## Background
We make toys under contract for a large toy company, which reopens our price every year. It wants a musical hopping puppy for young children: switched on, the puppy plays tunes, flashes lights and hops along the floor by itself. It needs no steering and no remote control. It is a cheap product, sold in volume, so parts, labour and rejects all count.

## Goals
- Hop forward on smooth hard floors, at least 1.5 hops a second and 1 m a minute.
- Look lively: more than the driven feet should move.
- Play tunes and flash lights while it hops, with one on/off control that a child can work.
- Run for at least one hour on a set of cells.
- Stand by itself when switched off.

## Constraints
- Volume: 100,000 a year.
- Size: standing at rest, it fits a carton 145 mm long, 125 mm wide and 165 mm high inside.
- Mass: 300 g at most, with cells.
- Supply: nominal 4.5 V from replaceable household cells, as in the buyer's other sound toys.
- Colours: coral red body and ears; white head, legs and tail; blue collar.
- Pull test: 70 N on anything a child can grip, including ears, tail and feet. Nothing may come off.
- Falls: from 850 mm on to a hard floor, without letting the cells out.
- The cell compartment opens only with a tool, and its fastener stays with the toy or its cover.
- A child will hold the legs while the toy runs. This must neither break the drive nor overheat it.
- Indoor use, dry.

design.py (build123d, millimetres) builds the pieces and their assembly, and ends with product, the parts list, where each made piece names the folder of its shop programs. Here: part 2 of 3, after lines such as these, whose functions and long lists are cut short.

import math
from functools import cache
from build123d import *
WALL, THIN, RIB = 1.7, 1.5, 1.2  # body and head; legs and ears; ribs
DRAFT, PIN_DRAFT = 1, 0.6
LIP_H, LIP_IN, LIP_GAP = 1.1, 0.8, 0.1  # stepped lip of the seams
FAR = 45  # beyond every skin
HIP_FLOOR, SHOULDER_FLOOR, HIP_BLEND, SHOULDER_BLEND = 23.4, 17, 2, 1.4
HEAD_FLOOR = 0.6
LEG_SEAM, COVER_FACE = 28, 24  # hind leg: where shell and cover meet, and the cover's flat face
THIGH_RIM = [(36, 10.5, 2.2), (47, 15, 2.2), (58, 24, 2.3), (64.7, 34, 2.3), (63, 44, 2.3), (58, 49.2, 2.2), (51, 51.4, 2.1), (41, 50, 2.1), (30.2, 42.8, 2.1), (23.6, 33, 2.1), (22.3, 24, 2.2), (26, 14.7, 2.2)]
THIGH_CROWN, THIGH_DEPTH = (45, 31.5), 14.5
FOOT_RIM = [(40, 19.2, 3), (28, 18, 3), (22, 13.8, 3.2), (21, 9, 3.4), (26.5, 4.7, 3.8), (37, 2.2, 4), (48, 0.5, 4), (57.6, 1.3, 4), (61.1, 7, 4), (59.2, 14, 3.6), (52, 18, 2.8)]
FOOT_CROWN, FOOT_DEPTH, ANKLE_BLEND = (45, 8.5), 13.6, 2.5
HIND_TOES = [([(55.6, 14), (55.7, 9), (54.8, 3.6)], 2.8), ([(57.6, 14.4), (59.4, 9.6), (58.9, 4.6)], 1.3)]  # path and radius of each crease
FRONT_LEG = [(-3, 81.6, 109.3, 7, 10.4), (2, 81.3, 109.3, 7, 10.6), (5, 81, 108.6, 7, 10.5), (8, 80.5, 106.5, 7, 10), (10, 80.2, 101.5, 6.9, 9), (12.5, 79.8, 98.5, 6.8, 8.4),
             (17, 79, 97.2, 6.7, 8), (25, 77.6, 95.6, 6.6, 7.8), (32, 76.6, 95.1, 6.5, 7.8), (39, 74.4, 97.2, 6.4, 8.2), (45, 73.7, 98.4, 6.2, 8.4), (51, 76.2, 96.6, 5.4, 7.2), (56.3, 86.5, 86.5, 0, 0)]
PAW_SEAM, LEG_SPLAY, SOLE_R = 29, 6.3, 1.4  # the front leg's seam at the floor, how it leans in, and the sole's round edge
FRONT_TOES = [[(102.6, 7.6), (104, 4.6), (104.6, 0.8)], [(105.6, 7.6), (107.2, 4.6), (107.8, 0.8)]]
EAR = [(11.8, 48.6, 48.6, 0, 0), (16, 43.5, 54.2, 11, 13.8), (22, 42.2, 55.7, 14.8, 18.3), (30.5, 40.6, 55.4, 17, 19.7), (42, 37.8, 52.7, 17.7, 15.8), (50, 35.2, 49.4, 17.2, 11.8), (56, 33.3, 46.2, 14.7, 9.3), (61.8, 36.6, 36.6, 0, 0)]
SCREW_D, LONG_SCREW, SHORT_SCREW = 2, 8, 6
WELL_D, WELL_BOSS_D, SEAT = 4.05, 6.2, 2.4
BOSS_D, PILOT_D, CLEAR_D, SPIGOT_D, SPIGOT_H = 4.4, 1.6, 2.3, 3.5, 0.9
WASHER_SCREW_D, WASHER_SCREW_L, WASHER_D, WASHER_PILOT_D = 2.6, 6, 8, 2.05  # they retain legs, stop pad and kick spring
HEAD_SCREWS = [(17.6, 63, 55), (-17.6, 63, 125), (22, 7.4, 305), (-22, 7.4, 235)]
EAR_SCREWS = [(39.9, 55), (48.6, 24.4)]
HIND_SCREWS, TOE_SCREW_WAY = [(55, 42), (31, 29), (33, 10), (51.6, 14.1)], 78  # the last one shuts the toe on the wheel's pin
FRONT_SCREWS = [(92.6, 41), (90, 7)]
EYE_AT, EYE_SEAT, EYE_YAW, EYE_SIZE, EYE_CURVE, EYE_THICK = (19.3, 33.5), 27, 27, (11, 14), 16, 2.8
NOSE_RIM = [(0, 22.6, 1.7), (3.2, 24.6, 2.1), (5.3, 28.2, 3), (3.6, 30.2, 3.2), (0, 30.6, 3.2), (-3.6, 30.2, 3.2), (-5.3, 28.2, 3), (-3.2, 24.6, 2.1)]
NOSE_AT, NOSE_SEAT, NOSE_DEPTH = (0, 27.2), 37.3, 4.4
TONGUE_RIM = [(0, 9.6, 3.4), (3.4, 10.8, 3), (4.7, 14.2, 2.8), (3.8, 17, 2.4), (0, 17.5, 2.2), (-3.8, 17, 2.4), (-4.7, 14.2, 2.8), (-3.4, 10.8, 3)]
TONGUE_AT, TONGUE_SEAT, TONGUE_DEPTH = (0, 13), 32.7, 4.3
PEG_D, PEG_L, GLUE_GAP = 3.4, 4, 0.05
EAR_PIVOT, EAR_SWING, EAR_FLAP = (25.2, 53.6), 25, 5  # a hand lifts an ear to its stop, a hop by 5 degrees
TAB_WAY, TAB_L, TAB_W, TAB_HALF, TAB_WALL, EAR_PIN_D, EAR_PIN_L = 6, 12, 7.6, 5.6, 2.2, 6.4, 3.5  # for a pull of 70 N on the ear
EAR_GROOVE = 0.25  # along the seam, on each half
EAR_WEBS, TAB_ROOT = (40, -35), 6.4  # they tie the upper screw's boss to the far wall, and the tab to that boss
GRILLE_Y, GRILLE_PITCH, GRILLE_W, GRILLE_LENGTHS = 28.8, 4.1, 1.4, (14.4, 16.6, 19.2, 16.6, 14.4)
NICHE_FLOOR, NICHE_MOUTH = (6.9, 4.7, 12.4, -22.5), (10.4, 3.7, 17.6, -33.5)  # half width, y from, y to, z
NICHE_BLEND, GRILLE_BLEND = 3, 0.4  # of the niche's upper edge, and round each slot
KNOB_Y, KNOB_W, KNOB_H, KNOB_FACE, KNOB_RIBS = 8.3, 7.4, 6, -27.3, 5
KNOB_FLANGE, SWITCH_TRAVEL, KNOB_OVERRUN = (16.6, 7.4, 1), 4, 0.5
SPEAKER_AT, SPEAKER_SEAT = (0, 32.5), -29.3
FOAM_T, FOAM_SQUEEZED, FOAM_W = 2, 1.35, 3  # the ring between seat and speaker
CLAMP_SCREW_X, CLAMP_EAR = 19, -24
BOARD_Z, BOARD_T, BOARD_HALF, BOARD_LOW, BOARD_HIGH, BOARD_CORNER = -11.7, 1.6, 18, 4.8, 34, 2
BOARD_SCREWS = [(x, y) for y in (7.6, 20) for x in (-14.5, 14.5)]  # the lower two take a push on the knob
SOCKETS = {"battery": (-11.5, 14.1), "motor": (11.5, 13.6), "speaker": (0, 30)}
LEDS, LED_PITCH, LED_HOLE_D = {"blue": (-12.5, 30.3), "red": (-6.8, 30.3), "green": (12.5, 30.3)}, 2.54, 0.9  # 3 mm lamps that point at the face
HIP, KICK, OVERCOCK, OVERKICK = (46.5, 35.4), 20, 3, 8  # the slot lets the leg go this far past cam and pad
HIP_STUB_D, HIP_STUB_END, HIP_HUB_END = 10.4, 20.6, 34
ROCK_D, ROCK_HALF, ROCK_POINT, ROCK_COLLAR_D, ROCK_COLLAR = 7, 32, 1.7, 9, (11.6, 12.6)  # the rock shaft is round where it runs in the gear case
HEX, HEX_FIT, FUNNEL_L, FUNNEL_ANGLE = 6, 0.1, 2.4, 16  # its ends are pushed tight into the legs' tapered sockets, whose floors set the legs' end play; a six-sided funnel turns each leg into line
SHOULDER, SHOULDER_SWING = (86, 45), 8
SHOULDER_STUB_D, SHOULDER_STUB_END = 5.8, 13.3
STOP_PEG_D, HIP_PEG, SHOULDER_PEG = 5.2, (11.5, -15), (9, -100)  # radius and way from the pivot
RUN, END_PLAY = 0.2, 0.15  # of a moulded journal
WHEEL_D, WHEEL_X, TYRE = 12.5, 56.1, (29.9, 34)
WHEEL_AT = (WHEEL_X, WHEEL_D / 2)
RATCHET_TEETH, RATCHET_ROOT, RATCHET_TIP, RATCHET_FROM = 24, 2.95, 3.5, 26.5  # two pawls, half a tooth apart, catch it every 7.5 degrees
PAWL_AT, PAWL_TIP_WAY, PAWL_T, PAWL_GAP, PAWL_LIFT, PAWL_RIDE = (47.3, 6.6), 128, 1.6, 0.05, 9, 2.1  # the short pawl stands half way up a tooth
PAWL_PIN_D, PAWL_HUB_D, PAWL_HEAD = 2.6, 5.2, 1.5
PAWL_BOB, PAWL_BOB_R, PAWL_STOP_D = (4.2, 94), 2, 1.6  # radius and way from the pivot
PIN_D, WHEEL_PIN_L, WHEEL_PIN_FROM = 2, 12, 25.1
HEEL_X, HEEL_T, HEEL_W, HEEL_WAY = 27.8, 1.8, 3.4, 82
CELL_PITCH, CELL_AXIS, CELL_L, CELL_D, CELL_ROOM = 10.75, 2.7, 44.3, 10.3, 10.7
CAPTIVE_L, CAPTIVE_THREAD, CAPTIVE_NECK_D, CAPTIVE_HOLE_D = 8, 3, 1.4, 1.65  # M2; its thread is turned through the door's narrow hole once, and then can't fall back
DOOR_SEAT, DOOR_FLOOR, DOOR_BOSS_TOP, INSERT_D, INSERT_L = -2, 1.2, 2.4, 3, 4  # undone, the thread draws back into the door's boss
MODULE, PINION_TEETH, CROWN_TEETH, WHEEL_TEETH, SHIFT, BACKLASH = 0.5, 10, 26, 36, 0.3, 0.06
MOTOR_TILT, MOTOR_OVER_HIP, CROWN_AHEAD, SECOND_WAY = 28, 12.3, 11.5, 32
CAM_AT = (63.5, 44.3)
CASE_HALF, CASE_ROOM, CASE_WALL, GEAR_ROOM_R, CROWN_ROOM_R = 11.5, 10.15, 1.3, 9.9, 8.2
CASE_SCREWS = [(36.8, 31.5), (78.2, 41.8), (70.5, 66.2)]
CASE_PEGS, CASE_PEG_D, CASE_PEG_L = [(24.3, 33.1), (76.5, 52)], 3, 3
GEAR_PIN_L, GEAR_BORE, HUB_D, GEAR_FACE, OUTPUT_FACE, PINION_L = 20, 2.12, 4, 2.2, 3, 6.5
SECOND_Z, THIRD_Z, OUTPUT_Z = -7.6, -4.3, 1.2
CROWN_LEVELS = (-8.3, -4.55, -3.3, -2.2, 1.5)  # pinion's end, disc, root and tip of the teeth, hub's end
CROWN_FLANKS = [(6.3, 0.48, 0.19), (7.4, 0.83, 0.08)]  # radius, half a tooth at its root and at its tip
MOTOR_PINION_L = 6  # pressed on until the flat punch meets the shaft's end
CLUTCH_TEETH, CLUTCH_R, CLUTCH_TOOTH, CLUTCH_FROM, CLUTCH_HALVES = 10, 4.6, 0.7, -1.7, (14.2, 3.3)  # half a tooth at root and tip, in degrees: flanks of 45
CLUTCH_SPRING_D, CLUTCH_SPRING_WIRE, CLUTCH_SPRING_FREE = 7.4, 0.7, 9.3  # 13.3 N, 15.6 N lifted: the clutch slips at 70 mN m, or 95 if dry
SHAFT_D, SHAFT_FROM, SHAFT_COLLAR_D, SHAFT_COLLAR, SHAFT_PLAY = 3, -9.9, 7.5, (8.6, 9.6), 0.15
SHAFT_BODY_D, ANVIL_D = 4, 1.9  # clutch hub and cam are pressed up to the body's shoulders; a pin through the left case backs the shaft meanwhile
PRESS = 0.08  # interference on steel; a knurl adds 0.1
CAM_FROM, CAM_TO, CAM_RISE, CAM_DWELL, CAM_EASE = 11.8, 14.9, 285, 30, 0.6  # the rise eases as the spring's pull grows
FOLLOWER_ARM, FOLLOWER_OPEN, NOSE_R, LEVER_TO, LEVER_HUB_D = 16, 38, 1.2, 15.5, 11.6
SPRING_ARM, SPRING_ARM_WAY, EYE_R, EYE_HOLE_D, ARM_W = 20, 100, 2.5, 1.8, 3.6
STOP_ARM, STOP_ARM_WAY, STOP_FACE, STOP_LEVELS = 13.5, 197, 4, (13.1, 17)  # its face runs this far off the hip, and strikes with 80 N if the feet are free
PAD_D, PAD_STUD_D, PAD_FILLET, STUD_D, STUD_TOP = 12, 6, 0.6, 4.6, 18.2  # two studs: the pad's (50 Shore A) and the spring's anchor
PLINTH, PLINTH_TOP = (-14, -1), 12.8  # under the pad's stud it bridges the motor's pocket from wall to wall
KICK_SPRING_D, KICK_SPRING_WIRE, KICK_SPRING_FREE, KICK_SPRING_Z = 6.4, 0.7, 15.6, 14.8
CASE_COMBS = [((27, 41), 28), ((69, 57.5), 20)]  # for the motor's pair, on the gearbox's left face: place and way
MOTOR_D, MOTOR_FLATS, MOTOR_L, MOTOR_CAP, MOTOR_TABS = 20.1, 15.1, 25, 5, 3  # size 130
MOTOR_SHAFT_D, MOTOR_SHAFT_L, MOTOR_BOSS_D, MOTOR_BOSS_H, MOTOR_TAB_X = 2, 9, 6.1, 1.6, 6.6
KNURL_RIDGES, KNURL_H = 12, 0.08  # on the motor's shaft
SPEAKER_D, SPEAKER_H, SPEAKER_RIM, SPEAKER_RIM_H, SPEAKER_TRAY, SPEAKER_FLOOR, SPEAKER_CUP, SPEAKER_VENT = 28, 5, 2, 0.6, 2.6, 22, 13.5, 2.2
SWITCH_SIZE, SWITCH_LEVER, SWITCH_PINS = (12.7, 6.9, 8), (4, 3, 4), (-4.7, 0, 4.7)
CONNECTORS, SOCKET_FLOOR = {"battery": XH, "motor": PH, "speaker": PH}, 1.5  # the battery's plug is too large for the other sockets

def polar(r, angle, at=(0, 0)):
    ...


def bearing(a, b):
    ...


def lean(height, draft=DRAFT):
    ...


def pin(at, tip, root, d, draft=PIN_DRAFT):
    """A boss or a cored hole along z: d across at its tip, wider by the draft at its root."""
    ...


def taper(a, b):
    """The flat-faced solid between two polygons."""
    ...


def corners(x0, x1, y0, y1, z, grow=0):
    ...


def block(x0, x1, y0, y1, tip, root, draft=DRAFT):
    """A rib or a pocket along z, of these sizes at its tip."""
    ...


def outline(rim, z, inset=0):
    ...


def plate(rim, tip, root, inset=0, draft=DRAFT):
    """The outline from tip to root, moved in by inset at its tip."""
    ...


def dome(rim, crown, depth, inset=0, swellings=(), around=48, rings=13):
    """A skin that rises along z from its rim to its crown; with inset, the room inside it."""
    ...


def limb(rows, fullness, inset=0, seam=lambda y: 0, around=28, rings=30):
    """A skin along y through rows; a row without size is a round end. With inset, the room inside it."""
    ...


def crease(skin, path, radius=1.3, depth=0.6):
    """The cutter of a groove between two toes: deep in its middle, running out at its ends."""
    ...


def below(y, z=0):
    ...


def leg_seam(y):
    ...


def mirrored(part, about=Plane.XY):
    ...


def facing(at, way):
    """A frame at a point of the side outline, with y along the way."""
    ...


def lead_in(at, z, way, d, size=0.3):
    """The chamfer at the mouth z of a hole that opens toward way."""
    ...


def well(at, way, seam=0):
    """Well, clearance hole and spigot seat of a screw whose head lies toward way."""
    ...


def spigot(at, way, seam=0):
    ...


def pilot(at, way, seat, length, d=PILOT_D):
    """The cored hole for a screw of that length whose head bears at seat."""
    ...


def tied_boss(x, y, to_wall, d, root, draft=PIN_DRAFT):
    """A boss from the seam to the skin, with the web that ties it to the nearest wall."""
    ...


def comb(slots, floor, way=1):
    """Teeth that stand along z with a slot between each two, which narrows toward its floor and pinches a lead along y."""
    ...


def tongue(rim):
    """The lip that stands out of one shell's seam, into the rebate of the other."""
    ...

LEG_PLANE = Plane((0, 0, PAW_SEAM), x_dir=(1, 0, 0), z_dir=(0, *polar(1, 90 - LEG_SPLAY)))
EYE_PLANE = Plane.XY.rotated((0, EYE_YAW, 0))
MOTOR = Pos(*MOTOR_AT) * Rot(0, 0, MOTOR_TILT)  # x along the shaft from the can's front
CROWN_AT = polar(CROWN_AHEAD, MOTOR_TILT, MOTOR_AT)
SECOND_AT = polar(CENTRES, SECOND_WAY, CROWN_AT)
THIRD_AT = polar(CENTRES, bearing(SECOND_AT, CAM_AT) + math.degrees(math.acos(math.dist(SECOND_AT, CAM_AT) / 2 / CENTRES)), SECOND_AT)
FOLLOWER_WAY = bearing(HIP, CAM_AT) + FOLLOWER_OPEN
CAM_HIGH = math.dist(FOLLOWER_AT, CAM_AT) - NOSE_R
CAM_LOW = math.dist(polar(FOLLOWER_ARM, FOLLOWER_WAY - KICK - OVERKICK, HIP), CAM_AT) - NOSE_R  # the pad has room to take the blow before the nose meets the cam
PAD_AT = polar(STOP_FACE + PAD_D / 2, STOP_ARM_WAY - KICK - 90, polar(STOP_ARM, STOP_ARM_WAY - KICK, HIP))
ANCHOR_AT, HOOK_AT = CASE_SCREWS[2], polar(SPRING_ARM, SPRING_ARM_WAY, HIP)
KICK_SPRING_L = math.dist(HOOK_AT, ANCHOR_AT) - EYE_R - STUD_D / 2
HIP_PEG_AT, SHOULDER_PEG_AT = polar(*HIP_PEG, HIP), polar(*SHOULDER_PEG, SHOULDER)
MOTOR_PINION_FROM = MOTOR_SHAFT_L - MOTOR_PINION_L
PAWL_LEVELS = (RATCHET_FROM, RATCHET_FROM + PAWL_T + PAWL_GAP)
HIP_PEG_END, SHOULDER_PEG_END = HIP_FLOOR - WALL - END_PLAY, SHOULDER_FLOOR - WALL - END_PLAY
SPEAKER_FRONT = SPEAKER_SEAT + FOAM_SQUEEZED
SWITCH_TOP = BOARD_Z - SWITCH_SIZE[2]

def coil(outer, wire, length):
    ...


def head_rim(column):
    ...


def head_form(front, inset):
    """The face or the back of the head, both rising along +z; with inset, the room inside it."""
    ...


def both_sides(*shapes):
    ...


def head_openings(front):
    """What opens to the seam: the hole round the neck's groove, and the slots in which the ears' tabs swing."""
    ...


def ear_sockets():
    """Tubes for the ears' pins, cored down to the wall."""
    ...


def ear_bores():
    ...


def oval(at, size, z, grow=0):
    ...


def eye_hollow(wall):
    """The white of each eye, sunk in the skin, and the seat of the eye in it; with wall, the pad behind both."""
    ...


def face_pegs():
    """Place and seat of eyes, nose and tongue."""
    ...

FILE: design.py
@cache
def make_face_shell():
    with BuildPart() as room:
        add(head_form(True, WALL))
        add([*eye_hollow(WALL), plate(NOSE_RIM, NOSE_SEAT - THIN, FAR, -RIB, 3), plate(TONGUE_RIM, TONGUE_SEAT - THIN, FAR, -RIB, 3)], mode=Mode.SUBTRACT)
        add([*(pin(at, seat - PEG_L, FAR, PEG_D + 2.4) for at, seat in face_pegs()), *ear_sockets(), *(s for row in HEAD_SCREWS for s in tied_boss(*row, BOSS_D, FAR, 0.5))], mode=Mode.SUBTRACT)
    with BuildPart() as lip:
        add(tongue(head_rim(2)))
        add([below(HEAD_FLOOR + WALL + 0.6), *(pin(polar(3, row[2], row), -2, 2, 10.5, 0) for row in HEAD_SCREWS), *both_sides(pin(polar(5, 22, EAR_PIVOT), -2, 2, 12.5, 0))], mode=Mode.SUBTRACT)
    with BuildPart() as face:
        add(head_form(True, 0))
        add(room.part, mode=Mode.SUBTRACT)
        add([*lip.solids(), *(spigot(row[:2], -1) for row in HEAD_SCREWS)])
        add([*eye_hollow(0), plate(NOSE_RIM, NOSE_SEAT, FAR, -GLUE_GAP, 1), plate(TONGUE_RIM, TONGUE_SEAT, FAR, -GLUE_GAP, 1)], mode=Mode.SUBTRACT)
        add([*head_openings(True), *ear_bores(), *(pilot(row[:2], -1, -SEAT, LONG_SCREW + 4) for row in HEAD_SCREWS),
             *(pin(at, seat - PEG_L - 1, seat + 2, PEG_D + GLUE_GAP, 0) for at, seat in face_pegs())], mode=Mode.SUBTRACT)
    return face.part


def niche(grow):
    """The sunk seat of the knob, seen from behind."""
    return taper(*(corners(-half, half, low, high, -z - grow * (z == NICHE_FLOOR[3]), grow) for half, low, high, z in (NICHE_FLOOR, NICHE_MOUTH)))


def grille():
    """Five slots, seen from behind."""
    with BuildPart() as slots:
        with BuildSketch(Plane.XY.offset(-SPEAKER_SEAT - 1)):
            for k, length in enumerate(GRILLE_LENGTHS):
                with Locations((0, GRILLE_Y + (k - 2) * GRILLE_PITCH)):
                    SlotOverall(length - 0.2, GRILLE_W - 0.2)
        extrude(amount=9, taper=-DRAFT)
    return slots.solids()


def knob_slot():
    half = (KNOB_W + SWITCH_TRAVEL) / 2 + KNOB_OVERRUN
    return block(-half, half, KNOB_Y - KNOB_H / 2 - 0.3, KNOB_Y + KNOB_H / 2 + 0.3, -NICHE_FLOOR[3] - THIN - 0.1, 0.5 - NICHE_FLOOR[3], 0)


CLAMP_SCREWS = [(side * CLAMP_SCREW_X, SPEAKER_AT[1]) for side in (1, -1)]


@cache
def make_rear_head_shell():
    """Drawn as seen from behind, then turned to face -z."""
    seat = -SPEAKER_SEAT
    with BuildPart() as speaker_ring:
        add(pin(SPEAKER_AT, seat - 3.3, FAR, SPEAKER_D + 2.7))
        add([pin(SPEAKER_AT, seat, seat - 4, SPEAKER_D + 0.15), pin(SPEAKER_AT, FAR + 1, seat - 1, SPEAKER_D - 3.6)], mode=Mode.SUBTRACT)
    with BuildPart() as room:
        add(head_form(False, WALL))
        add(plate(head_rim(2), LIP_H, -1, LIP_IN) - below(HEAD_FLOOR + WALL + 0.3))  # rebate
        add([niche(THIN), speaker_ring.part, *(pin(at, -BOARD_Z, FAR, BOSS_D, 0.5) for at in BOARD_SCREWS), *(pin(at, -CLAMP_EAR, FAR, BOSS_D) for at in CLAMP_SCREWS)], mode=Mode.SUBTRACT)
        add([*ear_sockets(), *(s for row in HEAD_SCREWS for s in tied_boss(*row, WELL_BOSS_D, FAR, 0.5))], mode=Mode.SUBTRACT)
    with BuildPart() as shell:
        add(head_form(False, 0))
        add(niche(0), mode=Mode.SUBTRACT)
        fillet(shell.edges(Select.NEW).sort_by(Axis.Y)[-2:], NICHE_BLEND)
        add(grille(), mode=Mode.SUBTRACT)
        fillet(shell.edges(Select.NEW), GRILLE_BLEND)
        add(room.part, mode=Mode.SUBTRACT)
        add([pin(SPEAKER_AT, seat, seat - 5, SPEAKER_D + 0.1, 0.5), knob_slot()], mode=Mode.SUBTRACT)
        add([*head_openings(False), *ear_bores(), *(s for row in HEAD_SCREWS for s in well(row[:2], 1)),
             *(pilot(at, -1, -BOARD_Z - BOARD_T, SHORT_SCREW + 5 * (at[1] > KNOB_Y)) for at in BOARD_SCREWS), *(pilot(at, -1, -CLAMP_EAR - THIN, SHORT_SCREW) for at in CLAMP_SCREWS)], mode=Mode.SUBTRACT)
        mirror(about=Plane.XY, mode=Mode.REPLACE)
    return shell.part


def make_eye():
    """One piece serves both sides, turned about its peg."""
    with BuildPart() as eye:
        extrude(Face(oval((0, 0), EYE_SIZE, 0)), 12, both=True)
        split(bisect_by=EYE_PLANE)
        add(Solid.make_sphere(EYE_CURVE, Plane(EYE_PLANE.z_dir * (EYE_THICK - EYE_CURVE), x_dir=-EYE_PLANE.z_dir, z_dir=(0, 1, 0))), mode=Mode.INTERSECT)
        add(pin((0, 0), -PEG_L, 1.2, PEG_D, 0))
        chamfer(eye.edges().group_by(Axis.Z)[0], 0.3)
        add(pin((0, 0), 1, -PEG_L - 1, 1.3), mode=Mode.SUBTRACT)
    return eye.part


def pegged(rim, at, depth):
    """A small dome on a cored peg."""
    with BuildPart() as piece:
        add(Pos(-at[0], -at[1]) * dome(rim, at, depth, around=24, rings=9))
        add(pin((0, 0), -PEG_L, 0.5, PEG_D, 0))
        chamfer(piece.edges().group_by(Axis.Z)[0], 0.3)
        add(pin((0, 0), depth - 2, -PEG_L - 1, 1.3), mode=Mode.SUBTRACT)
    return piece.part


def make_nose():
    return pegged(NOSE_RIM, NOSE_AT, NOSE_DEPTH)


def make_tongue():
    return pegged(TONGUE_RIM, TONGUE_AT, TONGUE_DEPTH)


@cache
def ear_form(inset):
    return limb(EAR, 2.15, inset, rings=22)


def ear_half(way):
    """The front (1) or back (-1) of the left ear, with its half of the tab and one pivot pin."""
    tab = Pos(*EAR_PIVOT) * Rot(0, 0, TAB_WAY)
    with BuildPart() as room:
        add(ear_form(THIN))
        add([pin(at, -way, way * FAR, BOSS_D if way > 0 else WELL_BOSS_D) for at in EAR_SCREWS], mode=Mode.SUBTRACT)
        add([tied_boss(*EAR_SCREWS[0], to_wall, BOSS_D - 1, way * FAR)[1] for to_wall in EAR_WEBS], mode=Mode.SUBTRACT)
        add(tab * block(0, math.dist(EAR_PIVOT, EAR_SCREWS[0]), -TAB_ROOT / 2, TAB_ROOT / 2, -way, way * FAR), mode=Mode.SUBTRACT)
    with BuildPart() as ear:
        add(ear_form(0))
        split(bisect_by=Plane.XY, keep=Keep.TOP if way > 0 else Keep.BOTTOM)
        chamfer(ear.faces().filter_by(Plane.XY)[0].edges(), EAR_GROOVE)
        with BuildSketch():
            with Locations(tab):
                Rectangle(TAB_L, TAB_W, align=(Align.MIN, Align.CENTER))
                Circle(TAB_W / 2 + 0.2)
        extrude(amount=way * TAB_HALF, taper=DRAFT)
        add(pin(EAR_PIVOT, way * (TAB_HALF + EAR_PIN_L), way, EAR_PIN_D - 0.1))
        add([room.part, tab * block(-1.5, TAB_L - 1.5, TAB_WALL - TAB_W / 2, TAB_W / 2 - TAB_WALL, way * (TAB_HALF - TAB_WALL), -way)], mode=Mode.SUBTRACT)
        add(pin(EAR_PIVOT, way * (TAB_HALF + EAR_PIN_L - TAB_WALL), 0, EAR_PIN_D - 2 * TAB_WALL), mode=Mode.SUBTRACT)
        if way > 0:
            add([spigot(at, -1) for at in EAR_SCREWS])
            add([pilot(at, -1, -SEAT, SHORT_SCREW + 2) for at in EAR_SCREWS], mode=Mode.SUBTRACT)
        else:
            add([s for at in EAR_SCREWS for s in well(at, -1)], mode=Mode.SUBTRACT)
    return ear.part


@cache
def make_left_ear_front():
    return ear_half(1)


@cache
def make_left_ear_back():
    return ear_half(-1)


def make_right_ear_front():
    return mirrored(make_left_ear_front(), Plane.YZ)


def make_right_ear_back():
    return mirrored(make_left_ear_back(), Plane.YZ)


def make_knob():
    """Drawn with z out of the head, from the top of the switch."""
    high = SWITCH_TOP - KNOB_FACE
    with BuildPart() as knob:
        add(block(0.1 - KNOB_W / 2, KNOB_W / 2 - 0.1, 0.1 - KNOB_H / 2, KNOB_H / 2 - 0.1, high, 0.5))
        with BuildSketch(Plane.XZ):  # upright ribs for the finger
            with Locations((0, high + 0.1)), GridLocations(KNOB_W / KNOB_RIBS, 1, KNOB_RIBS - 1, 1):
                RegularPolygon(0.55, 4)
        extrude(amount=KNOB_H, both=True, mode=Mode.SUBTRACT)
        with BuildSketch(Plane.XY.offset(0.1)) as skirt:  # it keeps the knob in the head and covers the slot
            with Locations((0, (KNOB_FLANGE[1] - KNOB_H + 0.5) / 2)):
                Rectangle(KNOB_FLANGE[0], KNOB_FLANGE[1] - 0.5)
            chamfer(skirt.vertices().group_by(Axis.Y)[0], 1.8)
        extrude(amount=KNOB_FLANGE[2])
        x, y = ((size - 0.04) / 2 for size in SWITCH_LEVER[:2])
        add([block(-x, x, -y, y, SWITCH_LEVER[2] + 0.2, 0, 0), block(-x + 0.1, x - 0.1, -y + 0.1, y - 0.1, 0.6, 0, 35)], mode=Mode.SUBTRACT)
    return knob.part


def make_speaker_foam():
    """Drawn as cut; the clamp squeezes it by a third."""
    with BuildPart() as foam:
        with BuildSketch():
            Circle(SPEAKER_D / 2)
            Circle(SPEAKER_D / 2 - FOAM_W, mode=Mode.SUBTRACT)
        extrude(amount=FOAM_T)
    return foam.part


def make_speaker_clamp():
    """A ring that bears on the speaker's rim, drawn from its two ears at z = 0."""
    reach = SPEAKER_FRONT + SPEAKER_RIM_H + 0.5 - CLAMP_EAR
    with BuildPart() as clamp:
        with BuildSketch():
            Circle(SPEAKER_D / 2 + 0.5)
            SlotCenterToCenter(2 * CLAMP_SCREW_X, 6)
            with GridLocations(2 * CLAMP_SCREW_X, 1, 2, 1):
                Circle(CLEAR_D / 2, mode=Mode.SUBTRACT)
        extrude(amount=THIN)
        add(pin((0, 0), reach, 0.5, SPEAKER_D - 0.3))
        add(pin((0, 0), reach - 1, THIN + 1, SPEAKER_D - 3.2), mode=Mode.SUBTRACT)
    return clamp.part


def board_outline():
    low = [(BOARD_HALF - BOARD_CORNER, BOARD_LOW), (BOARD_HALF, BOARD_LOW + BOARD_CORNER), (BOARD_HALF, BOARD_HIGH - BOARD_CORNER), (BOARD_HALF - BOARD_CORNER, BOARD_HIGH)]
    return low + [(-x, y) for x, y in low[::-1]]


def make_board():
    with BuildPart() as board:
        with BuildSketch():
            Polygon(*board_outline(), align=None)
            with Locations(*BOARD_SCREWS):
                Circle(1.1, mode=Mode.SUBTRACT)
            with Locations(*((x, KNOB_Y) for x in SWITCH_PINS)):
                Circle(0.8, mode=Mode.SUBTRACT)
            for name, (_, _, pitch, hole) in CONNECTORS.items():
                with Locations(SOCKETS[name]), GridLocations(pitch, 1, 2, 1):
                    Circle(hole / 2, mode=Mode.SUBTRACT)
            with Locations(*LEDS.values()), GridLocations(LED_PITCH, 1, 2, 1):
                Circle(LED_HOLE_D / 2, mode=Mode.SUBTRACT)
        extrude(amount=BOARD_T)
    return board.part


# ---------------------------------------------------------------- legs

@cache
def front_form(inset, way):
    """The right front leg outside (1) or inside (-1) of its seam; with inset, the room in it."""
    with BuildPart() as form:
        add(front_skin(inset))
        split(bisect_by=LEG_PLANE.offset(-0.5 * way * bool(inset)), keep=Keep.TOP if way > 0 else Keep.BOTTOM)
        sole = below(inset, PAW_SEAM)
        add(sole if way > 0 else sole.mirror(Plane.XY.offset(PAW_SEAM)), mode=Mode.SUBTRACT)
        if not inset:
            fillet(form.edges(Select.NEW).filter_by(lambda edge: abs((edge @ 0.5).Z - PAW_SEAM) > 0.1), SOLE_R)
    return form.part


@cache
def front_skin(inset):
    return limb(FRONT_LEG, 2.3, inset, leg_seam, rings=38)


@cache
def make_right_front_leg():
    with BuildPart() as room:
        add(front_form(THIN + 0.1, 1))
        add([pin(at, leg_seam(at[1]) - 2, FAR, BOSS_D) for at in FRONT_SCREWS], mode=Mode.SUBTRACT)
    with BuildPart() as leg:
        add(front_form(0, 1))
        add(room.part, mode=Mode.SUBTRACT)
        add([crease(front_skin(0), path) for path in FRONT_TOES], mode=Mode.SUBTRACT)
        add([spigot(at, -1, leg_seam(at[1])) for at in FRONT_SCREWS])
        add([pilot(at, -1, leg_seam(at[1]) - SEAT, SHORT_SCREW + 1) for at in FRONT_SCREWS], mode=Mode.SUBTRACT)
    return leg.part


@cache
def make_right_front_cover():
    """The inner side of the leg, with the stub that turns in the body and the peg that limits its swing."""
    inside = leg_seam(SHOULDER[1]) - 1.5
    with BuildPart() as room:
        add(front_form(THIN + 0.1, -1))
        add([pin(at, leg_seam(at[1]) + 2, 0, WELL_BOSS_D) for at in FRONT_SCREWS], mode=Mode.SUBTRACT)
        add([pin(SHOULDER, inside - 1, 0, STOP_PEG_D), pin(SHOULDER_PEG_AT, inside + 0.6, 0, STOP_PEG_D)], mode=Mode.SUBTRACT)
    with BuildPart() as cover:
        add(front_form(0, -1))
        for at, end, d in ((SHOULDER, SHOULDER_STUB_END, SHOULDER_STUB_D), (SHOULDER_PEG_AT, SHOULDER_PEG_END, STOP_PEG_D)):
            add([pin(at, SHOULDER_FLOOR + END_PLAY, inside, d + 2.2), pin(at, end, inside, d - 0.04)])
        chamfer(cover.edges().group_by(Axis.Z)[0], 0.4)
        add(room.part, mode=Mode.SUBTRACT)
        add([*(pilot(at, -1, end, WASHER_SCREW_L, WASHER_PILOT_D) for at, end in ((SHOULDER, SHOULDER_STUB_END), (SHOULDER_PEG_AT, SHOULDER_PEG_END))),
             *(s for at in FRONT_SCREWS for s in well(at, -1, leg_seam(at[1])))], mode=Mode.SUBTRACT)
    return cover.part


def make_left_front_leg():
    return mirrored(make_right_front_leg())


def make_left_front_cover():
    return mirrored(make_right_front_cover())


@cache
def hind_form(inset):
    """Thigh and foot of the right hind leg, blended at the ankle."""
    with BuildPart() as form:
        with Locations((0, 0, LEG_SEAM)):
            add(dome(THIGH_RIM, THIGH_CROWN, THIGH_DEPTH, inset, around=32, rings=11))
            add(dome(FOOT_RIM, FOOT_CROWN, FOOT_DEPTH, inset, around=40, rings=11))
        fillet(form.edges(Select.NEW).filter_by(lambda edge: (edge @ 0.5).Z > LEG_SEAM + 0.1), ANKLE_BLEND)
    return form.part


@cache
def wheel_slot(grow=0):
    """Room for the tyre, open to the toe and the floor."""
    with BuildPart() as slot:
        with BuildSketch(Plane.XY.offset(TYRE[1] + 0.3 + grow)):
            with Locations(WHEEL_AT):
                Circle(WHEEL_D / 2 + 0.4 + grow)
            Polygon(WHEEL_AT, *(polar(WHEEL_D, way, WHEEL_AT) for way in (-128 - 8 * grow, -70, -10, 54 + 8 * grow)), align=None)
        extrude(amount=LEG_SEAM - TYRE[1] - 1.3, taper=-DRAFT)
    return slot.part


def heel_peg(wide):
    """A slanted blade with a round tip, on one side of the seam."""
    tip = (HEEL_X, HEEL_T / 2)
    with BuildPart() as peg:
        with BuildSketch(Plane.XY.offset(LEG_SEAM)):
            SlotCenterPoint(polar(2.2, HEEL_WAY, tip), tip, HEEL_T)
        extrude(amount=wide, taper=DRAFT)
    return peg.part


@cache
def make_right_hind_leg():
    with BuildPart() as room:
        add(hind_form(THIN))
        add([*(pin(at, LEG_SEAM - 1, FAR, BOSS_D) for at in HIND_SCREWS), pin(PAWL_AT, TYRE[0], FAR, PAWL_HUB_D), pin(WHEEL_AT, TYRE[1], FAR, BOSS_D + 0.6)], mode=Mode.SUBTRACT)
        add(Pos(0, 0, LEG_SEAM) * tied_boss(*HIND_SCREWS[-1], TOE_SCREW_WAY, BOSS_D, FAR)[1], mode=Mode.SUBTRACT)
        add([facing(HIP, way) * block(-0.5, 0.5, -HIP_STUB_D / 2, HIP_STUB_D / 2, HIP_HUB_END + 0.05, FAR, PIN_DRAFT) for way in (0, 90)], mode=Mode.SUBTRACT)  # back the hub when the leg is pushed on its shaft
    with BuildPart() as leg:
        add(hind_form(0))
        add(heel_peg(HEEL_W))
        add(room.part, mode=Mode.SUBTRACT)
        add([wheel_slot(), *(crease(hind_form(0), *row) for row in HIND_TOES)], mode=Mode.SUBTRACT)
        add([spigot(at, -1, LEG_SEAM) for at in HIND_SCREWS])
        add([*(pilot(at, -1, LEG_SEAM - SEAT, SHORT_SCREW + 3) for at in HIND_SCREWS), pin(PAWL_AT, LEG_SEAM + 10, LEG_SEAM - 1, PAWL_PIN_D - 0.05), lead_in(PAWL_AT, TYRE[0], -1, PAWL_PIN_D),
             pin(WHEEL_AT, WHEEL_PIN_FROM + WHEEL_PIN_L + 0.1, LEG_SEAM, PIN_D + 0.08, 0), lead_in(WHEEL_AT, TYRE[1] + 0.3, -1, PIN_D)], mode=Mode.SUBTRACT)
    return leg.part


def hexagon(at, tip, root, across, draft=0):
    return taper(*([(*polar((across + 2 * lean(z - tip, draft)) / math.sqrt(3), 60 * k, at), z) for k in range(6)] for z in (tip, root)))

@cache
def make_right_hind_cover():
    """A shallow dish with the hip's stub and peg on it; its hub is keyed on the rock shaft, and it holds ratchet and pawls."""
    deep, floor, pawl_stop, pawls_top = LEG_SEAM - COVER_FACE, COVER_FACE + WALL, PAWL_BOB[1] + PAWL_LIFT, PAWL_LEVELS[1] + PAWL_T
    upright = lambda edge: abs((edge @ 0).Z - (edge @ 1).Z) > 1
    toe = taper(*([(*p, z) for p in (WHEEL_AT, *(polar(WHEEL_D, way, WHEEL_AT) for way in (-125, -70, -10, 51)))] for z in (COVER_FACE, FAR)))
    with BuildPart() as room:
        add([plate(rim, floor, LEG_SEAM + 1, THIN + 0.4, 3) for rim in (THIGH_RIM, FOOT_RIM)])
        fillet(room.edges(Select.NEW).filter_by(upright), THIN)
        add([toe, *(pin(at, LEG_SEAM + 2, COVER_FACE, WELL_BOSS_D) for at in HIND_SCREWS), pin(PAWL_AT, RATCHET_FROM - 0.1, COVER_FACE, PAWL_HUB_D - 1), pin(WHEEL_AT, RATCHET_FROM - 0.1, COVER_FACE, 2 * RATCHET_TIP + 1)], mode=Mode.SUBTRACT)
    with BuildPart() as cover:
        for rim in (THIGH_RIM, FOOT_RIM):  # their edges are rounded
            add(Solid.make_loft([outline(rim, LEG_SEAM - deep * share, inset) for share, inset in ((0, 0), (0.3, 0.12), (0.58, 0.5), (0.82, 1.2), (1, 2.3))]))
        fillet(cover.edges(Select.NEW).filter_by(upright), ANKLE_BLEND)
        add([pin(HIP, HIP_FLOOR + END_PLAY, floor, HIP_STUB_D + 2.6), pin(HIP, HIP_STUB_END, floor, HIP_STUB_D - 0.05), pin(HIP_PEG_AT, HIP_PEG_END, floor, STOP_PEG_D - 0.04), heel_peg(-1)])
        chamfer(cover.edges().group_by(Axis.Z)[0], 0.3)
        add(room.part, mode=Mode.SUBTRACT)
        add(plate(FOOT_RIM, pawls_top, LEG_SEAM, 0.1) & toe)  # shuts the wheel's slot beside the tyre
        add([pin(HIP, HIP_HUB_END, floor - 0.5, HIP_STUB_D, DRAFT), pin(HIP_PEG_AT, HIP_PEG_END + WASHER_SCREW_L + 2, floor - 0.5, STOP_PEG_D), pin(PAWL_AT, pawls_top + 2, floor, PAWL_PIN_D - 0.06),
             pin(polar(PAWL_BOB_R + PAWL_STOP_D / 2 + 0.04, pawl_stop + 90, polar(PAWL_BOB[0], pawl_stop, PAWL_AT)), pawls_top, floor - 0.5, PAWL_STOP_D)])
        add([hexagon(HIP, ROCK_HALF, HIP_STUB_END, HEX - HEX_FIT, 0.5), hexagon(HIP, HIP_STUB_END + FUNNEL_L, HIP_STUB_END - 0.1, HEX, FUNNEL_ANGLE)], mode=Mode.SUBTRACT)
        add([pilot(HIP_PEG_AT, -1, HIP_PEG_END, WASHER_SCREW_L, WASHER_PILOT_D), pin(WHEEL_AT, RATCHET_FROM - 0.1, TYRE[0], 2 * RATCHET_TIP + 0.4),
             pin(WHEEL_AT, WHEEL_PIN_FROM - 0.1, LEG_SEAM, PIN_D + 0.08, 0), *(s for at in HIND_SCREWS for s in well(at, -1, LEG_SEAM))], mode=Mode.SUBTRACT)
    return cover.part


def make_left_hind_leg():
    return mirrored(make_right_hind_leg())


def make_left_hind_cover():
    return mirrored(make_right_hind_cover())


def ratchet_outline(less=0):
    return [polar(r - less, 360 * k / RATCHET_TEETH) for k in range(RATCHET_TEETH) for r in (RATCHET_TIP, RATCHET_ROOT)]


def make_wheel_hub():
    """Its ratchet teeth run its whole length, and key the tyre too."""
    with BuildPart() as hub:
        with BuildSketch():
            Polygon(*ratchet_outline(), align=None)
        extrude(amount=TYRE[1] - RATCHET_FROM)
        add(bore(0, TYRE[1] - RATCHET_FROM, GEAR_BORE), mode=Mode.SUBTRACT)
    return hub.part


def make_tyre():
    wide, edge = TYRE[1] - TYRE[0], WHEEL_D / 2 - 0.35
    with BuildPart() as tyre:
        with BuildSketch(Plane.XZ) as section:
            with BuildLine():
                Polyline((edge, 0), (0, 0), (0, wide), (edge, wide))
                ThreePointArc((edge, wide), (WHEEL_D / 2, wide / 2), (edge, 0))
            make_face()
            fillet(section.vertices().filter_by(lambda v: v.X > 1), 0.6)
        revolve(axis=Axis.Z)
        with BuildSketch():
            Polygon(*ratchet_outline(PRESS / 2), align=None)
        extrude(amount=wide, mode=Mode.SUBTRACT)
    return tyre.part


def pawl(way):
    """A straight strut from its pivot to the tooth at that way from the wheel's axle. Its weight drops it in; the bob over its pivot lags as the foot kicks back, and so drives it home."""
    at = lambda r, turn=0: Vector(polar(r, way + turn, WHEEL_AT)) - Vector(PAWL_AT)
    tip, along = at(RATCHET_ROOT + 0.05), bearing(PAWL_AT, polar(RATCHET_TIP, way, WHEEL_AT))
    with BuildPart() as strut:
        with BuildSketch():
            Circle(PAWL_HUB_D / 2)
            Polygon(polar(PAWL_HUB_D / 2 - 0.6, along - 90), at(RATCHET_TIP + 0.1, 360 / RATCHET_TEETH - 1), tip, at(RATCHET_ROOT + PAWL_HEAD), polar(PAWL_HUB_D / 2 - 0.6, along + 90), align=None)
            SlotCenterPoint(polar(PAWL_BOB[0] / 2, PAWL_BOB[1]), polar(*PAWL_BOB), PAWL_PIN_D)
            with Locations(polar(*PAWL_BOB)):
                Circle(PAWL_BOB_R)
            Circle((PAWL_PIN_D + SHAFT_PLAY) / 2, mode=Mode.SUBTRACT)
        extrude(amount=PAWL_T)
    return strut.part


def make_long_pawl():
    return pawl(PAWL_TIP_WAY)


def make_short_pawl():
    return pawl(PAWL_TIP_WAY + 180 / RATCHET_TEETH)


# ---------------------------------------------------------------- drive

def teeth(count, shift, z0, z1):
    """An involute spur gear with one tooth on +x."""
    pitch, pressure = MODULE * count / 2, math.radians(20)
    base, root, tip = pitch * math.cos(pressure), pitch + MODULE * (shift - 1.25), pitch + MODULE * (shift + 1)
    involute = lambda angle: math.tan(angle) - angle
    thick = MODULE * (math.pi / 2 + 2 * shift * math.tan(pressure)) - BACKLASH
    half = lambda r: math.degrees(thick / (2 * pitch) + involute(pressure) - involute(math.acos(min(base / r, 1))))
    edges = []
    for k in range(count):
        at = lambda r, side, turn=k: (*polar(r, 360 * turn / count + side * half(r)), z0)
        edges += [Edge.make_line(at(root, -1), at(base, -1)), Edge.make_three_point_arc(*(at(r, -1) for r in (base, (base + tip) / 2, tip))), Edge.make_line(at(tip, -1), at(tip, 1)),
                  Edge.make_three_point_arc(*(at(r, 1) for r in (tip, (base + tip) / 2, base))), Edge.make_line(at(base, 1), at(root, 1)), Edge.make_line(at(root, 1), at(root, -1, k + 1))]
    return Solid.extrude(Face(Wire(edges)), (0, 0, z1 - z0))


def face_teeth(count, flanks, root, tip, first):
    """Teeth that stand on a face, from the level root to tip; flanks: radius, half a tooth at its root and at its tip."""
    tooth = Solid.make_loft([Wire.make_polygon([(r, -low, root), (r, low, root), (r, high, tip), (r, -high, tip)]) for r, low, high in flanks], ruled=True)
    return [Rot(0, 0, 360 * (k + first) / count) * tooth for k in range(count)]


def clutch_teeth(root, tip, first):
    return face_teeth(CLUTCH_TEETH, [(r, *(lean(r, half) for half in CLUTCH_HALVES)) for r in (CLUTCH_R - 1.8, CLUTCH_R - 0.2)], root, tip, first)


def bore(z0, z1, d):
    """A through bore with a lead-in at each end."""
    return [pin((0, 0), z0 - 1, z1 + 1, d, 0), lead_in((0, 0), z0, -1, d, 0.2), lead_in((0, 0), z1, 1, d, 0.2)]


def make_motor_pinion():
    with BuildPart() as gear:
        add(teeth(PINION_TEETH, SHIFT, 0, MOTOR_PINION_L))
        add(bore(0, MOTOR_PINION_L, MOTOR_SHAFT_D - 0.02), mode=Mode.SUBTRACT)  # the shaft's knurl bites into it
    return gear.part


def make_crown_gear():
    end, disc, root, tip, top = CROWN_LEVELS
    with BuildPart() as gear:
        add([teeth(PINION_TEETH, SHIFT, end, disc), pin((0, 0), disc, root, 2 * CROWN_FLANKS[1][0] + 0.3, 0), pin((0, 0), top, root, HUB_D)])
        add(face_teeth(CROWN_TEETH, CROWN_FLANKS, root, tip, 0.5))
        add(bore(end, top, GEAR_BORE), mode=Mode.SUBTRACT)
    return gear.part


def make_compound_gear():
    with BuildPart() as gear:
        add([teeth(WHEEL_TEETH, -SHIFT, 0, GEAR_FACE), teeth(PINION_TEETH, SHIFT, GEAR_FACE, GEAR_FACE + PINION_L), pin((0, 0), -0.5, 0, HUB_D, 0)])
        add(bore(-0.5, GEAR_FACE + PINION_L, GEAR_BORE), mode=Mode.SUBTRACT)
    return gear.part


def make_output_gear():
    """It idles on the cam shaft, and drives it through the teeth on its face; the clutch spring sits in its recess."""
    with BuildPart() as gear:
        add([teeth(WHEEL_TEETH, -SHIFT, 0, OUTPUT_FACE), *clutch_teeth(0, -CLUTCH_TOOTH, 0)])
        add(pin((0, 0), GEAR_FACE, OUTPUT_FACE + 1, 2 * CLUTCH_R + 3), mode=Mode.SUBTRACT)
        add(pin((0, 0), GEAR_FACE + 2, GEAR_FACE, CLUTCH_SPRING_D - 2 * CLUTCH_SPRING_WIRE - 0.1, 0))
        add(bore(0, GEAR_FACE + 2, SHAFT_BODY_D + SHAFT_PLAY), mode=Mode.SUBTRACT)
    return gear.part


def make_clutch_hub():
    face = OUTPUT_Z - CLUTCH_TOOTH
    with BuildPart() as hub:
        add([pin((0, 0), CLUTCH_FROM, face, 2 * CLUTCH_R, 0), pin((0, 0), OUTPUT_Z, face, 2 * CLUTCH_R - 4, 0), *clutch_teeth(face, OUTPUT_Z, 0.5)])
        add(bore(CLUTCH_FROM, OUTPUT_Z, SHAFT_D - PRESS), mode=Mode.SUBTRACT)
    return hub.part


CLUTCH_SPRING_L = SHAFT_COLLAR[0] - OUTPUT_Z - GEAR_FACE


def make_clutch_spring():
    return coil(CLUTCH_SPRING_D, CLUTCH_SPRING_WIRE, CLUTCH_SPRING_L)


def cam_shaft_profile():
    r, body, wide, (low, high), edge = SHAFT_D / 2, SHAFT_BODY_D / 2, SHAFT_COLLAR_D / 2, SHAFT_COLLAR, 0.3
    return [(0, SHAFT_FROM), (r - edge, SHAFT_FROM), (r, SHAFT_FROM + edge), (r, OUTPUT_Z), (body, OUTPUT_Z), (body, low), (wide, low), (wide, high), (body, high),
            (body, CAM_FROM), (r, CAM_FROM), (r, CAM_TO - edge), (r - edge, CAM_TO), (0, CAM_TO)]


def make_cam_shaft():
    """Knurled under the clutch hub and the cam, each of which stops on a shoulder; its collar backs the clutch spring."""
    with BuildPart() as shaft:
        with BuildSketch(Plane.XZ):
            Polygon(*cam_shaft_profile(), align=None)
        revolve(axis=Axis.Z)
    return shaft.part


def make_cam():
    """A snail with the middle of its top dwell on +x; it turns clockwise, and the lever drops off its step."""
    step, start = CAM_DWELL / 2, 360 - CAM_DWELL / 2 - CAM_RISE
    with BuildPart() as cam:
        with BuildSketch():
            with BuildLine():
                Spline(*(polar(CAM_LOW + (CAM_HIGH - CAM_LOW) * s * (1 + CAM_EASE * (1 - s)), start + CAM_RISE * s) for s in (k / 19 for k in range(20))))
                CenterArc((0, 0), CAM_HIGH, -step, CAM_DWELL)
                Line(polar(CAM_HIGH, step), polar(CAM_LOW, step))
                CenterArc((0, 0), CAM_LOW, step, start - step)
            make_face()
        extrude(amount=CAM_TO - CAM_FROM)
        add(bore(0, CAM_TO - CAM_FROM, SHAFT_D - PRESS), mode=Mode.SUBTRACT)
    return cam.part


def make_lever():
    """Three arms on a long hub, which is pressed on the rock shaft up to its collar: the cam's follower, the spring's eye and the stop."""
    knee, eye, hub_end = polar(FOLLOWER_ARM - 1.5, FOLLOWER_WAY + 15), polar(SPRING_ARM, SPRING_ARM_WAY), HIP_STUB_END - 0.2
    with BuildPart() as lever:
        with BuildSketch(Plane.XY.offset(CAM_FROM)):
            Circle(LEVER_HUB_D / 2)
            for a, b, wide in (((0, 0), knee, ARM_W), (knee, polar(FOLLOWER_ARM, FOLLOWER_WAY), 2 * NOSE_R), ((0, 0), polar(SPRING_ARM - 3.5, SPRING_ARM_WAY), ARM_W)):
                SlotCenterPoint((Vector(a) + Vector(b)) / 2, b, wide)
            Polygon((0, 0), polar(FOLLOWER_ARM - 3, FOLLOWER_WAY + 15), polar(FOLLOWER_ARM - 2, SPRING_ARM_WAY), align=None)  # web
        extrude(amount=LEVER_TO - CAM_FROM)
        with BuildSketch(Plane.XY.offset(STOP_LEVELS[0]).rotated((0, 0, STOP_ARM_WAY))) as stop:  # a wedge that passes over the case's plinth
            Polygon((0, -STOP_FACE), (STOP_ARM + 3, -STOP_FACE), (STOP_ARM + 3, ARM_W - STOP_FACE), (0, LEVER_HUB_D / 2 - 0.2), align=None)
            fillet(stop.vertices().filter_by(lambda v: Vector(v.X, v.Y).length > STOP_ARM), 1)
        extrude(amount=STOP_LEVELS[1] - STOP_LEVELS[0])
        with BuildSketch(Plane.XY.offset(LEVER_TO)):  # the eye is thin enough for the spring's hook
            SlotCenterPoint(polar(SPRING_ARM - 2.5, SPRING_ARM_WAY), eye, 2 * EYE_R)
            with Locations(eye):
                Circle(EYE_HOLE_D / 2, mode=Mode.SUBTRACT)
        extrude(amount=-THIN)
        add(pin((0, 0), hub_end, LEVER_TO, LEVER_HUB_D - 2 * lean(hub_end - LEVER_TO, PIN_DRAFT)))
        add([hexagon((0, 0), CASE_HALF, HIP_STUB_END, HEX - PRESS), hexagon((0, 0), ROCK_COLLAR[1] + 0.3, CAM_FROM + 0.5, HEX - PRESS, 30), pin((0, 0), ROCK_COLLAR[1], CASE_HALF, ROCK_COLLAR_D + 0.3)], mode=Mode.SUBTRACT)
    return lever.part


def rock_shaft_profile():
    r, wide, (low, high), point = ROCK_D / 2, ROCK_COLLAR_D / 2, ROCK_COLLAR, ROCK_D / 2 - 1
    return [(0, -ROCK_HALF), (point, -ROCK_HALF), (r, ROCK_POINT - ROCK_HALF), (r, low), (wide, low), (wide, high), (r, high), (r, ROCK_HALF - ROCK_POINT), (point, ROCK_HALF), (0, ROCK_HALF)]


def make_rock_shaft():
    """A round journal between two pointed hexagons; its collar bears on the gear case."""
    with BuildPart() as shaft:
        with BuildSketch(Plane.XZ):
            Polygon(*rock_shaft_profile(), align=None)
        revolve(axis=Axis.Z)
        for way in (1, -1):
            with BuildSketch(Plane.XY.offset(way * ROCK_COLLAR[1])):
                Circle(ROCK_COLLAR_D)
                RegularPolygon(HEX / 2, 6, major_radius=False, mode=Mode.SUBTRACT)
            extrude(amount=way * ROCK_HALF, mode=Mode.SUBTRACT)
    return shaft.part


def make_kick_spring():
    # It is drawn and measured between eye and stud, without its two crossed loops
    return coil(KICK_SPRING_D, KICK_SPRING_WIRE, KICK_SPRING_L)


def make_stop_pad():
    with BuildPart() as pad:
        Cylinder(PAD_D / 2, STUD_TOP - PLINTH_TOP, align=(Align.CENTER, Align.CENTER, Align.MIN))
        Hole(PAD_STUD_D / 2)
        fillet(pad.edges().filter_by(GeomType.CIRCLE), PAD_FILLET + 0.1)
    return pad.part


def motor_seats(grow=0):
    """Half holes for the motor's two bosses, and the slot for its terminals."""
    bosses = [Rot(0, 90, 0) * pin((0, 0), a, b, MOTOR_BOSS_D + 0.1 + 2 * grow, 0) for a, b in ((-0.5, 2), (-MOTOR_L - 3, 0.5 - MOTOR_L))]
    return [MOTOR * bosses[0], MOTOR * (bosses[1] + block(-MOTOR_L - 3, 0.5 - MOTOR_L, -1.3 - grow, 1.3 + grow, MOTOR_TAB_X + 0.8 + grow, -1))]


def gear_case(hubs):
    """One half of the case, open toward -z. hubs: the levels at which the bosses of crown, second and third gear end."""
    side, gears = MOTOR_FLATS / 2 + 0.06, (SECOND_AT, THIRD_AT, CAM_AT)
    pins = list(zip((CROWN_AT, SECOND_AT, THIRD_AT), hubs))
    with BuildPart() as room:
        add([pin(CROWN_AT, CASE_ROOM, -1, 2 * CROWN_ROOM_R), *(pin(at, CASE_ROOM, -1, 2 * GEAR_ROOM_R) for at in gears)])
        add([MOTOR * block(-MOTOR_L - 0.1, 0.02, -side, side, CASE_ROOM, -1, PIN_DRAFT), MOTOR * block(CASE_WALL + 0.2, CROWN_AHEAD, -5.5, 5.5, CASE_ROOM, -1, PIN_DRAFT)])
        add([pin(at, z, CASE_HALF, HUB_D - 0.1) for at, z in pins], mode=Mode.SUBTRACT)
    with BuildPart() as case:
        add([pin(CROWN_AT, CASE_HALF, 0, 2 * (CROWN_ROOM_R + CASE_WALL)), *(pin(at, CASE_HALF, 0, 2 * (GEAR_ROOM_R + CASE_WALL)) for at in gears)])
        add([MOTOR * block(-MOTOR_L - CASE_WALL, CASE_WALL + 0.2, -side - CASE_WALL, side + CASE_WALL, CASE_HALF, 0, PIN_DRAFT),
             MOTOR * block(0, CROWN_AHEAD, -5.5 - CASE_WALL, 5.5 + CASE_WALL, CASE_HALF, 0, PIN_DRAFT), pin(HIP, CASE_HALF, 0, ROCK_D + 3)])
        add([*(pin(at, CASE_HALF, 0, WELL_BOSS_D + 0.4) for at in CASE_SCREWS), *(pin(at, CASE_HALF + CASE_PEG_L, CASE_HALF, CASE_PEG_D - 0.06) for at in CASE_PEGS)])
        chamfer(case.edges().group_by(Axis.Z)[-1], 0.4)
        add(room.part, mode=Mode.SUBTRACT)
        add([*motor_seats(), pin(HIP, CASE_HALF + 1, -1, ROCK_D + 0.1), lead_in(HIP, CASE_HALF, 1, ROCK_D + 0.1)], mode=Mode.SUBTRACT)
        add([*(pin(at, GEAR_PIN_L / 2 + 0.1, z - 1, PIN_D + 0.02) for at, z in pins), *(lead_in(at, z, -1, PIN_D + 0.02 + 2 * lean(CASE_ROOM - z, PIN_DRAFT), 0.2) for at, z in pins)], mode=Mode.SUBTRACT)
    return case.part


def make_right_gear_case():
    side, journal = MOTOR_FLATS / 2 + CASE_WALL - 0.1, SHAFT_BODY_D + SHAFT_PLAY
    with BuildPart() as plinth:
        add(MOTOR * block(*PLINTH, -side, side, PLINTH_TOP, CASE_HALF))
        add(pin(HIP, CASE_HALF - 1, PLINTH_TOP + 1, LEVER_HUB_D + 1), mode=Mode.SUBTRACT)
        add(pin(PAD_AT, STUD_TOP, PLINTH_TOP, PAD_STUD_D - 0.08))
        fillet(plinth.edges().filter_by(GeomType.CIRCLE).filter_by(lambda edge: edge.is_closed).sort_by(Axis.Z)[0], PAD_FILLET)
    with BuildPart() as case:
        add(gear_case([z + 0.15 for z in (CROWN_LEVELS[-1], SECOND_Z + GEAR_FACE + PINION_L, THIRD_Z + GEAR_FACE + PINION_L)]))
        add([plinth.part, pin(CAM_AT, SHAFT_COLLAR[1] + 0.1, CASE_HALF, SHAFT_COLLAR_D - 0.8), pin(ANCHOR_AT, STUD_TOP, CASE_HALF, STUD_D - 0.08), *(spigot(at, -1) for at in CASE_SCREWS)])
        add([pin(CAM_AT, 0, CASE_HALF + 1, journal, 0), lead_in(CAM_AT, SHAFT_COLLAR[1] + 0.1, -1, journal), *(pilot(at, 1, STUD_TOP, WASHER_SCREW_L, WASHER_PILOT_D) for at in (PAD_AT, ANCHOR_AT)),
             *(pilot(at, -1, -SEAT, LONG_SCREW + 2) for at in CASE_SCREWS)], mode=Mode.SUBTRACT)
    return case.part


def make_left_gear_case():
    journal = -THIRD_Z + 0.8
    with BuildPart() as case:
        add(gear_case([-z + 0.1 for z in (CROWN_LEVELS[0], SECOND_Z - 0.5, THIRD_Z - 0.5)]))
        add([pin(CAM_AT, journal, CASE_HALF, SHAFT_D + 2.6), *(facing(*row) * tooth for row in CASE_COMBS for tooth in comb(2, CASE_HALF))])
        add([pin(CAM_AT, 0.1 - SHAFT_FROM, 0, SHAFT_D + 0.1), lead_in(CAM_AT, journal, -1, SHAFT_D + RUN), pin(CAM_AT, 0, CASE_HALF + 1, ANVIL_D, 0), *(s for at in CASE_SCREWS for s in well(at, 1))], mode=Mode.SUBTRACT)
        mirror(about=Plane.XY, mode=Mode.REPLACE)
    return case.part


# ---------------------------------------------------------------- bought parts

UP, DOWN = (Align.CENTER, Align.CENTER, Align.MIN), (Align.CENTER, Align.CENTER, Align.MAX)


def pan_screw(d, shank, head, washer=0):
    """A pan head with a cross recess, on a washer if it has one. shank: its outline from the tip up to the head."""
    high = 0.83 * d
    with BuildPart() as screw:
        with BuildSketch(Plane.XZ):
            Polygon(*shank, (head / 2, 0), (head / 2, 0.48 * d), (0.65 * d, high), (0, high), align=None)
        revolve(axis=Axis.Z)
        if washer:
            Cylinder(washer / 2, 0.6, align=UP)
        with Locations((0, 0, high)), PolarLocations(0, 2, angular_range=180):
            Box(1.05 * d, 0.22 * d, d, mode=Mode.SUBTRACT)
    return screw.part


def tapping_screw(d, length, head, washer=0):
    return pan_screw(d, [(0, -length), (0.1 * d, -length), (d / 2, 0.8 * d - length), (d / 2, 0)], head, washer)


def make_door_screw():
    r, neck, end = SCREW_D / 2, CAPTIVE_NECK_D / 2, CAPTIVE_THREAD - CAPTIVE_L
    return pan_screw(SCREW_D, [(0, -CAPTIVE_L), (r - 0.3, -CAPTIVE_L), (r, 0.3 - CAPTIVE_L), (r, end), (neck, end), (neck, 0)], 1.9 * SCREW_D)


def make_door_insert():
    with BuildPart() as insert:
        Cylinder(INSERT_D / 2, INSERT_L, align=DOWN)
        Hole(SCREW_D / 2)
    return insert.part


def make_long_screw():
    return tapping_screw(SCREW_D, LONG_SCREW, 1.9 * SCREW_D)


def make_short_screw():
    return tapping_screw(SCREW_D, SHORT_SCREW, 1.9 * SCREW_D)


def make_washer_screw():
    return tapping_screw(WASHER_SCREW_D, WASHER_SCREW_L, 1.9 * WASHER_SCREW_D, WASHER_D)


def dowel(length):
    with BuildPart() as part:
        Cylinder(PIN_D / 2, length, align=UP)
        chamfer(part.edges().filter_by(GeomType.CIRCLE), 0.2)
    return part.part


def make_gear_pin():
    return dowel(GEAR_PIN_L)


def make_wheel_pin():
    return dowel(WHEEL_PIN_L)


def make_cell():
    with BuildPart() as cell:
        Cylinder(CELL_D / 2, CELL_L - 1.2, align=UP)
        chamfer(cell.edges().filter_by(GeomType.CIRCLE), 0.4)
        Cylinder(1.85, CELL_L, align=UP)
    return cell.part


def make_motor():
    with BuildPart() as motor:
        for less, length in ((0, MOTOR_L - MOTOR_CAP), (1, MOTOR_L)):  # steel can, plastic end cap
            with BuildSketch():
                Circle((MOTOR_D - less) / 2)
                Rectangle(MOTOR_D + 1, MOTOR_FLATS - less, mode=Mode.INTERSECT)
            extrude(amount=-length)
            if not less:
                fillet(motor.faces().sort_by(Axis.Z)[-1].edges(), 0.9)
        Cylinder(MOTOR_BOSS_D / 2, MOTOR_BOSS_H, align=UP)
        Cylinder(MOTOR_SHAFT_D / 2 + 0.02, 2 * MOTOR_BOSS_H + 2, mode=Mode.SUBTRACT)
        with Locations((0, 0, -MOTOR_L)):
            Cylinder(MOTOR_BOSS_D / 2, MOTOR_TABS / 2, align=DOWN)  # rear bearing
            with GridLocations(2 * MOTOR_TAB_X, 1, 2, 1):
                Box(0.4, 2, MOTOR_TABS, align=DOWN)  # terminals
    return motor.part


def make_motor_shaft():
    with BuildPart() as shaft:
        with Locations((0, 0, -MOTOR_BOSS_H - 0.9)):
            Cylinder(MOTOR_SHAFT_D / 2, MOTOR_SHAFT_L + MOTOR_BOSS_H + 0.9, align=UP)
        chamfer(shaft.edges().group_by(Axis.Z)[-1], 0.2)
        with BuildSketch(Plane.XY.offset(MOTOR_PINION_FROM + 0.3)):
            with PolarLocations(MOTOR_SHAFT_D / 2 - KNURL_H, KNURL_RIDGES):
                RegularPolygon(2 * KNURL_H, 4)
        extrude(amount=MOTOR_PINION_L - 1.6)
    return shaft.part


SPEAKER_PAD_AT = (SPEAKER_CUP * 0.1, -(SPEAKER_FLOOR + SPEAKER_CUP) / 4, -SPEAKER_TRAY - 1.1)


def make_speaker_basket():
    a, b, g = SPEAKER_D / 2 - SPEAKER_RIM - 0.8, SPEAKER_FLOOR / 2, -SPEAKER_RIM_H
    with BuildPart() as basket:
        with BuildSketch(Plane.XZ):
            with BuildLine():
                Polyline((0, -SPEAKER_TRAY), (b, -SPEAKER_TRAY), (a, g), (SPEAKER_D / 2, g), (SPEAKER_D / 2, g - 0.5), (a + 0.5, g - 0.5), (b + 0.4, -SPEAKER_TRAY - 0.5), (0, -SPEAKER_TRAY - 0.5), close=True)
            make_face()
        revolve(axis=Axis.Z)
        with PolarLocations((SPEAKER_CUP + SPEAKER_FLOOR) / 4, 6):
            Cylinder(SPEAKER_VENT / 2, 4 * SPEAKER_H, mode=Mode.SUBTRACT)
        with Locations((0, 0, -SPEAKER_H)):
            Cylinder(SPEAKER_CUP / 2, SPEAKER_H - SPEAKER_TRAY, align=UP)  # the magnet in its cup
        fillet(basket.edges().group_by(Axis.Z)[0], 0.5)
    return basket.part


def make_speaker_cone():
    a, g, c = SPEAKER_D / 2 - SPEAKER_RIM, -SPEAKER_RIM_H, SPEAKER_CUP * 0.36
    roll, low, film = 0.07 * SPEAKER_D, -SPEAKER_TRAY + 0.6, 0.25
    with BuildPart() as cone:
        with BuildSketch(Plane.XZ):  # rim, roll, cone and dome
            with BuildLine():
                for up in (0, film):
                    Line((a - 0.02, g + up), (a - 0.8, g + up))
                    ThreePointArc((a - 0.8, g + up), (a - 0.8 - roll / 2, g + up + 0.1 * roll), (a - 0.8 - roll, g + up))
                    Line((a - 0.8 - roll, g + up), (c, low + up))
                    ThreePointArc((c, low + up), (c / 2, low + up + 0.19 * c), (0, low + up + 0.25 * c))
                Line((a - 0.02, g), (a - 0.02, g + film))
                Line((0, low + 0.25 * c), (0, low + 0.25 * c + film))
            make_face()
        revolve(axis=Axis.Z)
    return cone.part


def make_speaker_gasket():
    with BuildPart() as gasket:
        Cylinder(SPEAKER_D / 2, SPEAKER_RIM_H, align=DOWN)
        Hole(SPEAKER_D / 2 - SPEAKER_RIM)
    return gasket.part


def make_speaker_terminals():
    x, y, z = SPEAKER_PAD_AT
    with BuildPart() as terminals:
        with Locations((0, y, z)):
            Box(SPEAKER_CUP * 0.38, (SPEAKER_FLOOR - SPEAKER_CUP) / 2 - 0.6, 0.6, align=UP)
            with GridLocations(2 * x, 1, 2, 1):
                Cylinder(1.1, 0.2, align=DOWN)  # solder
    return terminals.part


def make_switch_body():
    long, wide, high = SWITCH_SIZE
    with BuildPart() as body:
        Box(long - 0.4, wide - 0.4, high, align=UP)
        with Locations((0, 0, high)):
            Box(long, wide, high - 0.8, align=DOWN)  # steel frame
            Box(SWITCH_LEVER[0] + SWITCH_TRAVEL + 0.2, SWITCH_LEVER[1] + 0.2, 2, mode=Mode.SUBTRACT)
        with Locations(*((x, 0, -1.2) for x in SWITCH_PINS)):
            Box(1.2, 0.4, 4)
    return body.part
